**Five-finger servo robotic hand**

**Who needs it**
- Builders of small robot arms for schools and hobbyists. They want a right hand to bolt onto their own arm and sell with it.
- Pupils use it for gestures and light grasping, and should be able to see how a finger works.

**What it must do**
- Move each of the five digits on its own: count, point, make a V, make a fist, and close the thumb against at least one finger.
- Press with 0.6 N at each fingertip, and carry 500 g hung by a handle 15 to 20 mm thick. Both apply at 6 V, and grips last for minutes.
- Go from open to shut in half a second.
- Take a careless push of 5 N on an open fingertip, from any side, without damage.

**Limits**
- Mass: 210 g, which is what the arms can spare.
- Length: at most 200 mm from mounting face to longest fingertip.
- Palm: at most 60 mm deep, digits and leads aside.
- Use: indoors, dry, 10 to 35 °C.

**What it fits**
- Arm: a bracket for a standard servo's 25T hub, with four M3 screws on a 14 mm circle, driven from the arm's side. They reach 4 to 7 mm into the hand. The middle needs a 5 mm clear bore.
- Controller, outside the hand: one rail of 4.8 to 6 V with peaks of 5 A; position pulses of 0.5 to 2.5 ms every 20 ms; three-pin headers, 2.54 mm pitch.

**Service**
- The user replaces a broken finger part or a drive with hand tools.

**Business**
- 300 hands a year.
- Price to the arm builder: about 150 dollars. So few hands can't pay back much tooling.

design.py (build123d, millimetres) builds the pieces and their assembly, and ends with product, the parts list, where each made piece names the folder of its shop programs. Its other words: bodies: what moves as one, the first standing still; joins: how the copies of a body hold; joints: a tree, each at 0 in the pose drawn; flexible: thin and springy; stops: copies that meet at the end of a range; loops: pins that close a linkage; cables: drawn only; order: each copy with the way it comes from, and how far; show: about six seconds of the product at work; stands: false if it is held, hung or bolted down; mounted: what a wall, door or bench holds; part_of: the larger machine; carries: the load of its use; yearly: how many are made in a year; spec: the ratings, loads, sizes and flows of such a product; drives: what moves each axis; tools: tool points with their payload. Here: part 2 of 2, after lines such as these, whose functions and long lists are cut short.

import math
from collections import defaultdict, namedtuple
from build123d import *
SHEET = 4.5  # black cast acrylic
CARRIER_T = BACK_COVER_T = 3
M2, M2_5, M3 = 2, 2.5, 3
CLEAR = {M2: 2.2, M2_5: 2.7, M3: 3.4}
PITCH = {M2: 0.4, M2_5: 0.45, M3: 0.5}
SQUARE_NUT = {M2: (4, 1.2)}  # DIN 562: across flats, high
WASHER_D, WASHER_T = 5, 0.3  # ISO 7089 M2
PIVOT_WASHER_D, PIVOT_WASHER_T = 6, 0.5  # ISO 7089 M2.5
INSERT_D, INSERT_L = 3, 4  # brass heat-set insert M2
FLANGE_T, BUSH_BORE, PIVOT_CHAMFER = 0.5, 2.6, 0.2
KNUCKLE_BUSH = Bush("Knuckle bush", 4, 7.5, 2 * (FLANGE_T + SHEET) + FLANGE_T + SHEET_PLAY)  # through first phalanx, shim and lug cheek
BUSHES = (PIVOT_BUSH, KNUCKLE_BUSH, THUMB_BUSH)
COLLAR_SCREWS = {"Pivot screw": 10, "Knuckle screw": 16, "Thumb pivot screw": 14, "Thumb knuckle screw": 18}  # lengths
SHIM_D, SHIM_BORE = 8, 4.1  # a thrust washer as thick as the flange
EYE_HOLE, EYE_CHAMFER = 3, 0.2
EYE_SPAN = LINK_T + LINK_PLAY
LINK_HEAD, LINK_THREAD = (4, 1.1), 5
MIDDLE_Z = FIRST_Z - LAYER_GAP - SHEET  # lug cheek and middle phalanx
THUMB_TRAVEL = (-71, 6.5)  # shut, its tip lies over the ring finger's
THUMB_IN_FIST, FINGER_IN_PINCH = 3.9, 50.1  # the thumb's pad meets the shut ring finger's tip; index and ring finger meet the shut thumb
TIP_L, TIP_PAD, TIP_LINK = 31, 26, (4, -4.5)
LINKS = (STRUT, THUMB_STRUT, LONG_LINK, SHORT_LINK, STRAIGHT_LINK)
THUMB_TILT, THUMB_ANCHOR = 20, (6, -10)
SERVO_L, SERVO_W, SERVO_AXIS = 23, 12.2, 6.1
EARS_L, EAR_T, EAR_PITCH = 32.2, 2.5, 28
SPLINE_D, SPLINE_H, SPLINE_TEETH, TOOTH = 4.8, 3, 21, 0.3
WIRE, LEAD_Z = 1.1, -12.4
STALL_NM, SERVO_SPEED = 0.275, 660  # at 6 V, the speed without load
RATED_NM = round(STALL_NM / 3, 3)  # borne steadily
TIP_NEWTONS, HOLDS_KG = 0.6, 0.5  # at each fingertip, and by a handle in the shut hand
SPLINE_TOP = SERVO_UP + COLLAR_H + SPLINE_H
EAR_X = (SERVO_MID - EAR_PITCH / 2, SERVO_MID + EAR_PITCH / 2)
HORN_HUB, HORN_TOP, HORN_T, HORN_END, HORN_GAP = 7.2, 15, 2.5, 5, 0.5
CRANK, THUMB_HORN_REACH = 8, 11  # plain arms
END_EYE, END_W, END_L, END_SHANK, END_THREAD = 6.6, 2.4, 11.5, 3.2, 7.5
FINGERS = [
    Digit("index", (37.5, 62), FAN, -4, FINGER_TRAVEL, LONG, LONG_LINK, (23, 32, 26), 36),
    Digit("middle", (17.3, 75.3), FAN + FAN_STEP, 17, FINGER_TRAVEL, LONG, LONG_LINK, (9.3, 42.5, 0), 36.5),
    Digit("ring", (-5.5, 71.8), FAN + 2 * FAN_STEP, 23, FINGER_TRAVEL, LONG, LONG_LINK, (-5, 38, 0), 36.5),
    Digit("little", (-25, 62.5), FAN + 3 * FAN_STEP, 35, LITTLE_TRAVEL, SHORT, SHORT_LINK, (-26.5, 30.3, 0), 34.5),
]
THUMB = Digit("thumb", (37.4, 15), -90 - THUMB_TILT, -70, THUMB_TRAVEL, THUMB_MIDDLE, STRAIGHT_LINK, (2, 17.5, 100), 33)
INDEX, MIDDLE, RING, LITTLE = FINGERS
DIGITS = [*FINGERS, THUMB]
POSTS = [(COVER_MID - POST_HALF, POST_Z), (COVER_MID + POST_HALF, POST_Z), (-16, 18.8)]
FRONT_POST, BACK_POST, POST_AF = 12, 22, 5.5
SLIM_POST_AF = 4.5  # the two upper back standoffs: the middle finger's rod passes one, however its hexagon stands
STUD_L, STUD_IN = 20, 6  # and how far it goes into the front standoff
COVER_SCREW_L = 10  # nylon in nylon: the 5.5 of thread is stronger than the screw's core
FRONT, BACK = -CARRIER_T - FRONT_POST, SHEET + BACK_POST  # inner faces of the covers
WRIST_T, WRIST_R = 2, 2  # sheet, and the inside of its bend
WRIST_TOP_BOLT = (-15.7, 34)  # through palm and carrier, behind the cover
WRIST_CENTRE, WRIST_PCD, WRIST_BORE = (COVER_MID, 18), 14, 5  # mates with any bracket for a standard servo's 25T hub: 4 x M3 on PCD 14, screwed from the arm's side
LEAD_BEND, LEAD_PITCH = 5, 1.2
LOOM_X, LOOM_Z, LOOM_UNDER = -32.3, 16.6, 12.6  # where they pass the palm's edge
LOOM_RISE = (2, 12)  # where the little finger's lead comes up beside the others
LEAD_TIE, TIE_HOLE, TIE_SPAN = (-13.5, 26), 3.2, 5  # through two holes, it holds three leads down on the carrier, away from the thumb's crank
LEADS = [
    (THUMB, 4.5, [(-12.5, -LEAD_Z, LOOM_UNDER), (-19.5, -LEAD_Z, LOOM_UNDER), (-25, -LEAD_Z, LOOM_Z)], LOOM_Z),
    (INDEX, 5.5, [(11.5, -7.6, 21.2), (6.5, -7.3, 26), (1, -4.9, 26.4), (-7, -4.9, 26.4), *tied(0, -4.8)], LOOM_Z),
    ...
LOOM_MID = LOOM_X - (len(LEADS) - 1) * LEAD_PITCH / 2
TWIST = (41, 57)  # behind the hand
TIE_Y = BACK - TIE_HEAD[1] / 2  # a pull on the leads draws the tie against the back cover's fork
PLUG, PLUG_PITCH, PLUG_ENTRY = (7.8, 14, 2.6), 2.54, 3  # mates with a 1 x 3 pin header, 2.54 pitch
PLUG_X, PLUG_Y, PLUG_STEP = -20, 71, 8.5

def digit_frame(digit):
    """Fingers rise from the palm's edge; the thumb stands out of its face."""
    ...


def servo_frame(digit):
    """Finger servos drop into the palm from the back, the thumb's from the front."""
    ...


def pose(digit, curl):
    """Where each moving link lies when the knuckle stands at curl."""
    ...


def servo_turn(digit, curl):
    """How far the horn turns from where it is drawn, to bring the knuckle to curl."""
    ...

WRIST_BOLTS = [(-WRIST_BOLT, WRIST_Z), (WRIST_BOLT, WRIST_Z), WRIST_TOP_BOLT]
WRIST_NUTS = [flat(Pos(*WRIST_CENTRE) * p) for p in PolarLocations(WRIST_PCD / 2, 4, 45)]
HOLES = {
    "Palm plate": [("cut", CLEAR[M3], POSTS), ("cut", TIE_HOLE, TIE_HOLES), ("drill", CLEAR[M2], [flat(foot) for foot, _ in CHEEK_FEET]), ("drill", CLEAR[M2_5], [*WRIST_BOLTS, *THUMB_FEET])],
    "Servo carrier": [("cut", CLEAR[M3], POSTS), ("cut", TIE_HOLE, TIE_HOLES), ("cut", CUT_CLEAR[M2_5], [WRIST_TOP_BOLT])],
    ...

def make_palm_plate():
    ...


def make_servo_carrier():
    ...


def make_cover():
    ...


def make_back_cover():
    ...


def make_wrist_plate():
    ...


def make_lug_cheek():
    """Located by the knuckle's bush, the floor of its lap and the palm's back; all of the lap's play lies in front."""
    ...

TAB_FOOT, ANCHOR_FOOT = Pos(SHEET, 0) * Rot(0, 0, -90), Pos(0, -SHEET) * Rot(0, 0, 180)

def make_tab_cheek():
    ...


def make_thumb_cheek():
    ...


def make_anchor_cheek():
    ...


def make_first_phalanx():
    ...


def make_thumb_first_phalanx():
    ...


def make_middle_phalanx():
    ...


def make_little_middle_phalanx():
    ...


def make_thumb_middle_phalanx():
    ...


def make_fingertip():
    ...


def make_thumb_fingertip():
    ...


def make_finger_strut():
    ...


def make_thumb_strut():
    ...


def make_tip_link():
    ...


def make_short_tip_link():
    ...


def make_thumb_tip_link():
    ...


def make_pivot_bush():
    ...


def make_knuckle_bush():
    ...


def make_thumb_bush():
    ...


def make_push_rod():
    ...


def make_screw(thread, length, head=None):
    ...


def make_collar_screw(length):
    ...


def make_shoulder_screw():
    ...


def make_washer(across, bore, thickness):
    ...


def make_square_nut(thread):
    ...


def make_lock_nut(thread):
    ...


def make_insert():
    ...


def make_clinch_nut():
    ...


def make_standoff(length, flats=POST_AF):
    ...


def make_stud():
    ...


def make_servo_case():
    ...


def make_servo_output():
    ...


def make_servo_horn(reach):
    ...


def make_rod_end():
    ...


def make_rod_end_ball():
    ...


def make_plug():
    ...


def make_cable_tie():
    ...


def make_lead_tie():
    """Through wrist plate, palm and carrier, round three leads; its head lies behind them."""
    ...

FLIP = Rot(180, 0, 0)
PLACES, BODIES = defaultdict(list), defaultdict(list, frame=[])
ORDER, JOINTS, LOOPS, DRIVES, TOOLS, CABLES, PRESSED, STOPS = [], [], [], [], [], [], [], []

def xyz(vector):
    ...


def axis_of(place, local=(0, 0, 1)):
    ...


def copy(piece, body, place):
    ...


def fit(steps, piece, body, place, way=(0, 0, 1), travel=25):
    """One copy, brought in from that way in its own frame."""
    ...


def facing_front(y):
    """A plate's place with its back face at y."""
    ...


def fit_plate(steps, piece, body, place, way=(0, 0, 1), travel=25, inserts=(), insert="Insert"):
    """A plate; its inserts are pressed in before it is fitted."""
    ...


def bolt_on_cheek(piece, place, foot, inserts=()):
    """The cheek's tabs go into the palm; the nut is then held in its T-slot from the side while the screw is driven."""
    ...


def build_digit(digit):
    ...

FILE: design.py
def fit_servo(digit):
    servo, horn, body = servo_frame(digit), pose(digit, digit.curl).horn, f"{digit.name} horn"
    case, output = copy("Servo case", "frame", servo), copy("Servo output", body, horn)
    ORDER.append({"put": [case, output], "from": axis_of(servo), "travel": 40})
    for x in EAR_X:
        fit(ORDER, "Thumb servo screw" if digit is THUMB else "Servo screw", "frame", servo * Pos(x, 0, EAR_T))
        fit(ORDER, "Servo nut", "frame", servo * Pos(x, 0, -SHEET - (WRIST_T if digit is THUMB else CARRIER_T)) * FLIP)  # the case keeps it from turning
    fit(ORDER, "Thumb horn" if digit is THUMB else "Finger horn", body, horn, travel=10)
    fit(ORDER, "Horn screw", body, horn * Pos(0, 0, HORN_TOP))
    DRIVES.append({"joint": f"{digit.name} servo", "by": [case, output], "rated": RATED_NM, "peak": STALL_NM, "speed": SERVO_SPEED})


def across_lead(at, along):
    """A lead lies flat on the palm, passes its edge upright, and twists flat again on the way down to its plug."""
    if abs(along.Y) < 0.7 and at.Y < TIE_Y:
        return Vector(0, 1, 0).cross(along).normalized()
    twist = min(max((at.Y - TWIST[0]) / (TWIST[1] - TWIST[0]), 0), 1)
    return Vector(1, 0, 0).cross(along).normalized().rotate(Axis((0, 0, 0), along), 90 * twist)


def lay_lead(slot, digit, straight, corners, z):
    """A servo's three wires: straight out of its case, round the corners, back through the tie and the fork, and down to its plug."""
    x, plug_x, floor = LOOM_X - slot * LEAD_PITCH, PLUG_X - slot * PLUG_STEP, PLUG[2] / 2
    out_of_case = [(servo_frame(digit) * Pos(SERVO_AXIS + out, 0, LEAD_Z)).position for out in (-1, straight)]
    rise = [(x, LOOM_RISE[0], z), (x, LOOM_RISE[1], LOOM_Z)] if z != LOOM_Z else []
    drop = [(x, TWIST[0] - 2, LOOM_Z), (plug_x, TWIST[1] + 2, floor), (plug_x, PLUG_Y - 8, floor)]
    path = FilletPolyline(*out_of_case, *corners, (x, corners[-1][1], z), *rise, *drop, radius=LEAD_BEND).wire().order_edges()
    stations = [(edge @ t, edge % t) for edge in path for t in ((0, 0.5) if edge.length > 10 else (0,))] + [(path[-1] @ 1, path[-1] % 1)]
    for core, colour in ((-1, "#dc7a2a plastic"), (0, "#b02a20 plastic"), (1, "#4d2a20 plastic")):  # signal, supply, ground
        through = [["frame", xyz(at + across_lead(at, along) * core * WIRE), xyz(along)] for at, along in stations]
        through += [["frame", xyz((plug_x + core * PLUG_PITCH, PLUG_Y + depth, floor)), [0, 1, 0]] for depth in (0, PLUG_ENTRY)]
        CABLES.append({"d": WIRE, "finish": colour, "through": through})
    fit(ORDER, "Plug", "frame", Pos(plug_x, PLUG_Y, 0))


# Palm, wrist and servos first; then the digits from the index on, so that each knuckle screw has room; leads and covers last.
# Fingers come off in the opposite order, from the little one on.
# To change a servo: covers off, ties cut, crank screw and ear screws out; its lead and plug follow it through the window. The wrist plate stays on.
fit(ORDER, "Palm plate", "frame", facing_front(SHEET))
fit(ORDER, "Servo carrier", "frame", facing_front(0))  # pins through the three post holes locate it until the adhesive has set
fit_plate(ORDER, "Wrist plate", "frame", Pos(), (0, 1, 0), 40, [Pos(*at, WRIST_T) for at in WRIST_NUTS], "Wrist nut")
for bolt in WRIST_BOLTS:
    top = bolt == WRIST_TOP_BOLT
    fit(ORDER, "Upper wrist screw" if top else "Wrist screw", "frame", facing_front(-CARRIER_T if top else 0) * Pos(*bolt))
ANCHOR_PLACE = digit_frame(THUMB) * Pos(0, 0, MIDDLE_Z)
bolt_on_cheek("Anchor cheek", ANCHOR_PLACE, ANCHOR_FOOT, [ANCHOR_PLACE * Pos(*THUMB_ANCHOR) * FLIP])
for digit in DIGITS:
    fit_servo(digit)
for digit in DIGITS:
    build_digit(digit)
for slot, lead in enumerate(LEADS):
    lay_lead(slot, *lead)
ORDER.append({"put": [copy("Lead tie", "frame", Pos(LEAD_TIE[0], SHEET + WRIST_T, LEAD_TIE[1]))], "in_place": "tied"})
for post in POSTS:
    fit(ORDER, "Stud", "frame", facing_front(-CARRIER_T - STUD_IN) * Pos(*post), travel=30)
    fit(ORDER, "Front standoff", "frame", facing_front(-CARRIER_T) * Pos(*post))
    low = post == POSTS[-1]  # it stands on the wrist plate
    fit(ORDER, "Low standoff" if low else "Back standoff", "frame", facing_front(SHEET + WRIST_T if low else SHEET) * Pos(*post) * FLIP)
fit(ORDER, "Back cover", "frame", facing_front(BACK + BACK_COVER_T), (0, 0, -1))
for post in POSTS:
    fit(ORDER, "Cover screw", "frame", facing_front(BACK + BACK_COVER_T) * Pos(*post) * FLIP)
ORDER.append({"put": [copy("Cable tie", "frame", Pos(LOOM_MID, TIE_Y, LOOM_Z))], "in_place": "tied"})
fit(ORDER, "Cover", "frame", facing_front(FRONT))
for post in POSTS:
    fit(ORDER, "Cover screw", "frame", facing_front(FRONT - SHEET) * Pos(*post))

if __name__ == "__main__":
    def copies(name, shape):
        return [place * shape for place in PLACES[name]]

    assembly = Compound(children=[
        *copies("Palm plate", make_palm_plate()),  # Palm plate
        *copies("Servo carrier", make_servo_carrier()),  # Servo carrier
        *copies("Cover", make_cover()),  # Cover
        *copies("Back cover", make_back_cover()),  # Back cover
        *copies("Wrist plate", make_wrist_plate()),  # Wrist plate
        *copies("Lug cheek", make_lug_cheek()),  # Lug cheek
        *copies("Tab cheek", make_tab_cheek()),  # Tab cheek
        *copies("Thumb cheek", make_thumb_cheek()),  # Thumb cheek
        *copies("Anchor cheek", make_anchor_cheek()),  # Anchor cheek
        *copies("First phalanx", make_first_phalanx()),  # First phalanx
        *copies("Thumb first phalanx", make_thumb_first_phalanx()),  # Thumb first phalanx
        *copies("Middle phalanx", make_middle_phalanx()),  # Middle phalanx
        *copies("Little middle phalanx", make_little_middle_phalanx()),  # Little middle phalanx
        *copies("Thumb middle phalanx", make_thumb_middle_phalanx()),  # Thumb middle phalanx
        *copies("Fingertip", make_fingertip()),  # Fingertip
        *copies("Thumb fingertip", make_thumb_fingertip()),  # Thumb fingertip
        *copies("Finger strut", make_finger_strut()),  # Finger strut
        *copies("Thumb strut", make_thumb_strut()),  # Thumb strut
        *copies("Tip link", make_tip_link()),  # Tip link
        *copies("Short tip link", make_short_tip_link()),  # Short tip link
        *copies("Thumb tip link", make_thumb_tip_link()),  # Thumb tip link
        *copies("Pivot bush", make_pivot_bush()),  # Pivot bush
        *copies("Knuckle bush", make_knuckle_bush()),  # Knuckle bush
        *copies("Thumb bush", make_thumb_bush()),  # Thumb bush
        *copies("Push rod", make_push_rod()),  # Push rod
        *copies("Rod end", make_rod_end()),  # Rod end
        *copies("Rod end ball", make_rod_end_ball()),  # Rod end ball
        *copies("Servo case", make_servo_case()),  # Servo case
        *copies("Servo output", make_servo_output()),  # Servo output
        *copies("Finger horn", make_servo_horn(CRANK)),  # Finger horn
        *copies("Thumb horn", make_servo_horn(THUMB_HORN_REACH)),  # Thumb horn
        *copies("Plug", make_plug()),  # Plug
        *copies("Cable tie", make_cable_tie()),  # Cable tie
        *copies("Lead tie", make_lead_tie()),  # Lead tie
        *copies("Front standoff", make_standoff(FRONT_POST)),  # Front standoff
        *copies("Back standoff", make_standoff(BACK_POST, SLIM_POST_AF)),  # Back standoff
        *copies("Low standoff", make_standoff(BACK_POST - WRIST_T)),  # Low standoff
        *copies("Stud", make_stud()),  # Stud
        *copies("Cover screw", make_screw(M3, COVER_SCREW_L)),  # Cover screw
        *copies("Knuckle screw", make_collar_screw(COLLAR_SCREWS["Knuckle screw"])),  # Knuckle screw
        *copies("Pivot screw", make_collar_screw(COLLAR_SCREWS["Pivot screw"])),  # Pivot screw
        *copies("Thumb knuckle screw", make_collar_screw(COLLAR_SCREWS["Thumb knuckle screw"])),  # Thumb knuckle screw
        *copies("Thumb pivot screw", make_collar_screw(COLLAR_SCREWS["Thumb pivot screw"])),  # Thumb pivot screw
        *copies("Thumb cheek screw", make_screw(M2_5, 12)),  # Thumb cheek screw
        *copies("Inner cheek screw", make_screw(M2_5, 14)),  # Inner cheek screw
        *copies("Wrist screw", make_screw(M2_5, 8)),  # Wrist screw
        *copies("Upper wrist screw", make_screw(M2_5, 10)),  # Upper wrist screw
        *copies("Lever screw", make_screw(M2, 12)),  # Lever screw
        *copies("Cheek screw", make_screw(M2, 10)),  # Cheek screw
        *copies("Servo screw", make_screw(M2, 12)),  # Servo screw
        *copies("Thumb servo screw", make_screw(M2, 12)),  # Thumb servo screw
        *copies("Stop screw", make_screw(M2, 8)),  # Stop screw
        *copies("Crank screw", make_screw(M2, 8)),  # Crank screw
        *copies("Link screw", make_shoulder_screw()),  # Link screw
        *copies("Horn screw", make_screw(M2, 4)),  # Horn screw
        *copies("Wrist nut", make_clinch_nut()),  # Wrist nut
        *copies("Cheek nut", make_square_nut(M2)),  # Cheek nut
        *copies("Servo nut", make_square_nut(M2)),  # Servo nut
        *copies("Lock nut", make_lock_nut(M2)),  # Lock nut
        *copies("Pivot nut", make_lock_nut(M2_5)),  # Pivot nut
        *copies("Insert", make_insert()),  # Insert
        *copies("Washer", make_washer(WASHER_D, CLEAR[M2], WASHER_T)),  # Washer
        *copies("Pivot washer", make_washer(PIVOT_WASHER_D, CLEAR[M2_5], PIVOT_WASHER_T)),  # Pivot washer
        *copies("Knuckle shim", make_washer(SHIM_D, SHIM_BORE, FLANGE_T)),  # Knuckle shim
    ])


def folder(name):
    return name.lower().replace(" ", "_")


def thread(size, start, end, male=False):
    return [{"male": male, "d": size, "pitch": PITCH[size], "from": start, "to": end}]


def root_torque(digit):
    """N mm at the root joint for the rated force on the open tip, which all three joints move."""
    before, after = ((pose(digit, digit.travel[0] + turn).tip * Pos(0, TIP_PAD)).position for turn in (0, 1))
    return round(TIP_NEWTONS * (after - before).length / math.radians(1))


def gesture(seconds, *shut, **curls):
    """The fingers given shut, the digits named at their curl, and the others open; the thumb stays above the wrist."""
    curls = {**{f.name: f.travel[f in shut] for f in FINGERS}, "thumb": THUMB.curl, **curls}
    return {"move": {f"{d.name} servo": servo_turn(d, curls[d.name]) for d in DIGITS}, "seconds": seconds}


LINK_NAMES = [k.name for k in LINKS]
SERVO = "micro servo 14 g, metal gears, stall protection, 4.8 to 6 V, 0.275 N m at 6 V"
ROD_END = "ball rod end M2, bore 2, anodised aluminium with brass ball"

product = {
    "name": "Five-finger servo robotic hand",
    "yearly": 300,
    "pieces": {
        **{name: {"folder": folder(name), "material": "acrylic", "finish": "black plastic"} for name in HOLES if name not in LINK_NAMES},
        **{name: {"folder": folder(name), "material": "aluminium 7075-T6", "finish": "aluminium"} for name in LINK_NAMES},
        **{bush.name: {"folder": folder(bush.name), "material": "aluminium 6061-T6", "finish": "aluminium"} for bush in BUSHES},
        "Wrist plate": {"folder": "wrist_plate", "material": "aluminium 5052-H32", "finish": "black anodised aluminium"},
        "Push rod": {"folder": "push_rod", "material": "stainless steel 304", "finish": "stainless steel"},
        "Rod end": {"bought": ROD_END, "material": "aluminium", "finish": "#14a5dc paint", "grams": 0.3, "threads": thread(M2, [END_L, 0, 0], [END_L - END_THREAD, 0, 0])},
        "Rod end ball": {"bought": ROD_END, "material": "brass", "finish": "brass", "grams": 0.3},
        "Servo case": {"bought": SERVO, "material": "PA6-GF30", "finish": "black plastic", "grams": 12.4},  # with motor, gears, potentiometer, driver board and lead
        "Servo output": {"bought": SERVO, "material": "brass", "finish": "brass", "grams": 0.7, "threads": thread(M2, [0, 0, SPLINE_TOP], [0, 0, SPLINE_TOP - SPLINE_H - 1])},
        **{name: {"bought": f"servo horn, one arm of {reach}, {SPLINE_TEETH} teeth on {SPLINE_D}, tapped M2, matt anodised aluminium", "material": "aluminium", "finish": "aluminium", "grams": 0.6,
                  "threads": thread(M2, [CRANK, 0, HORN_TOP], [CRANK, 0, HORN_TOP - HORN_T])} for name, reach in (("Finger horn", CRANK), ("Thumb horn", THUMB_HORN_REACH))},
        "Plug": {"bought": "servo plug JR, 3 pins, 2.54 pitch, keyed, 3 A", "material": "PA6", "finish": "black plastic", "grams": 0.4},  # it comes crimped on its servo's lead, and goes in with the servo
        **{name: {"bought": "cable tie 2.5 x 100, nylon, 80 N", "material": "PA6", "finish": "black plastic", "grams": 0.3, "flexible": True} for name in ("Cable tie", "Lead tie")},
        **{name: {"bought": f"hexagon standoff M3 x {length}, female-female, {flats} across flats, nylon", "material": "PA6", "finish": "black plastic", "grams": round(length * grams_a_mm, 2),
                  "threads": thread(M3, [0, 0, 0], [0, 0, length])} for name, length, flats, grams_a_mm in (
            ("Front standoff", FRONT_POST, POST_AF, 0.022), ("Back standoff", BACK_POST, SLIM_POST_AF, 0.014), ("Low standoff", BACK_POST - WRIST_T, POST_AF, 0.022))},
        "Stud": {"bought": f"threaded stud M3 x {STUD_L}, nylon", "material": "PA6", "finish": "black plastic", "grams": 0.14, "threads": thread(M3, [0, 0, 0], [0, 0, -STUD_L], True)},
        "Cover screw": {"bought": f"pan head screw M3 x {COVER_SCREW_L}, cross recess, nylon", "material": "PA6", "finish": "black plastic", "grams": 0.13,
                        "threads": thread(M3, [0, 0, 0], [0, 0, -COVER_SCREW_L], True)},
        **{name: {"bought": f"pan head screw with collar M2.5 x {length}, cross recess, steel 4.8", "material": "cold-heading steel C10C",
                  "finish": "blackened steel" if name == "Thumb knuckle screw" else "zinc steel", "grams": round(0.3 + 0.03 * length, 1), "threads": thread(M2_5, [0, 0, 0], [0, 0, -length], True)} for name, length in COLLAR_SCREWS.items()},
        "Link screw": {"bought": f"shoulder screw {EYE_HOLE} x {EYE_SPAN}, M2 x {LINK_THREAD}, low head, cross recess, stainless", "material": "stainless steel 303", "finish": "stainless steel", "grams": 0.26,
                       "threads": thread(M2, [0, 0, -EYE_SPAN], [0, 0, -EYE_SPAN - LINK_THREAD], True)},
        "Thumb cheek screw": {"bought": "ISO7045 M2.5x12"},
        "Inner cheek screw": {"bought": "ISO7045 M2.5x14"},
        "Wrist screw": {"bought": "ISO7045 M2.5x8"},
        "Upper wrist screw": {"bought": "ISO7045 M2.5x10"},
        "Lever screw": {"bought": "ISO7045 M2x12"},
        "Cheek screw": {"bought": "ISO7045 M2x10"},
        "Servo screw": {"bought": "ISO7045 M2x12", "finish": "blackened steel"},
        "Thumb servo screw": {"bought": "ISO7045 M2x12"},
        "Stop screw": {"bought": "ISO7045 M2x8"},
        "Crank screw": {"bought": "ISO7045 M2x8", "finish": "blackened steel"},
        "Horn screw": {"bought": "ISO7045 M2x4"},
        **{name: {"bought": f"square nut DIN 562 M{size}", "material": "mild steel S235", "finish": finish, "grams": grams, "threads": thread(size, [0, 0, 0], [0, 0, SQUARE_NUT[size][1]])}
           for name, size, finish, grams in (("Cheek nut", M2, "zinc steel", 0.12), ("Servo nut", M2, "blackened steel", 0.12))},
        "Lock nut": {"bought": "ISO10511 M2"},
        "Pivot nut": {"bought": "ISO10511 M2.5", "finish": "blackened steel"},
        "Wrist nut": {"bought": "CLINCH M3"},
        "Insert": {"bought": f"INSERT M2x{INSERT_L}"},
        "Washer": {"bought": "ISO7089 M2"},
        "Pivot washer": {"bought": "ISO7089 M2.5", "finish": "blackened steel"},
        "Knuckle shim": {"bought": f"thrust washer {KNUCKLE_BUSH.hole} x {SHIM_D} x {FLANGE_T}, acetal", "material": "acetal (POM)", "finish": "black plastic", "grams": 0.03},
    },
    # A torque driver draws the fingers' pivot screws to 0.12 N m, the thumb's with their nuts to 0.16, the other M2.5 screws to 0.1 and the rest to 0.06.
    # Bushes, shoulders and balls have a film of silicone grease. Each steel thread without a lock nut has a drop of a removable locker
    "joins": [["Servo carrier-1", "Palm plate-1", "glue"],  # two-part acrylic adhesive over the whole face
              *[[f"Push rod-{k + 1}", f"Rod end-{2 * k + end}", "glue"] for k in range(len(DIGITS)) for end in (1, 2)], *PRESSED],
    "bodies": dict(BODIES),
    "joints": JOINTS,
    "loops": LOOPS,
    "stops": STOPS,
    "drives": DRIVES,
    # The rated load hangs by a handle in the crook of the four fingers, which hold 9 N there on their servos' steady torque.
    # A handle of 15 to 20 across is wrapped against the lug cheeks, and then holds 5 N whichever way it is pulled.
    # The bare tips press a smooth thing on the cover with 4 N in all, which holds only 0.2 kg by friction.
    "tools": TOOLS,
    "carries": [{"on": ["Middle phalanx-1", "Middle phalanx-2", "Middle phalanx-3", "Little middle phalanx-1"], "newtons": round(9.81 * HOLDS_KG)}],
    # Supply: one rail of 6 V (4.8 V at least) from the arm's servo controller, which stands outside the hand: 2 A in normal motion, 5 x 0.8 A at stall.
    # Each servo holds its own H-bridge and potentiometer; held up for 2 s, as in any grip, it cuts its current back to what it bears steadily.
    # Each has its own lead and keyed plug (28 AWG and 3 A, for 0.8 A at stall): brown ground, red 6 V, orange a pulse of 0.5 to 2.5 ms, for 180 deg, every 20 ms.
    #   Plug-1 thumb, Plug-2 index, Plug-3 middle, Plug-4 ring, Plug-5 little.
    # Stop: the hand has no switch, fuse, brake, fan or other sensor. Its controller must have a switch and a slow 3 A fuse in the servo rail, and keep each servo to its range.
    "cables": CABLES,
    "order": ORDER,
    "show": [gesture(0.7), *[gesture(0.4, *FINGERS[k:]) for k in (3, 2, 1, 0)], gesture(0.5, *FINGERS, thumb=THUMB_IN_FIST),
             gesture(0.6, RING, LITTLE, thumb=THUMB_IN_FIST), gesture(0.6), gesture(0.5, thumb=THUMB_TRAVEL[1]),
             gesture(0.8, thumb=THUMB_TRAVEL[1], index=FINGER_IN_PINCH, ring=FINGER_IN_PINCH), gesture(0.9, **{d.name: d.curl for d in DIGITS})],
    "spec": {
        "grams": 210,
        "volts": 6,
        "work": [{"drive": f"{d.name} servo", "by": "motor", "out": f"{d.name} knuckle", "travel": d.travel[1] - d.travel[0],
                  "newtons": root_torque(d), "rated": round(1000 * RATED_NM)} for d in DIGITS],
        "mates": [["Wrist plate-1", f"PCD {WRIST_PCD}"]],
    },
    "stands": False,
    "mounted": ["Wrist plate-1"],  # the finished hand is bolted on by its foot
    "part_of": "robot arm",
}
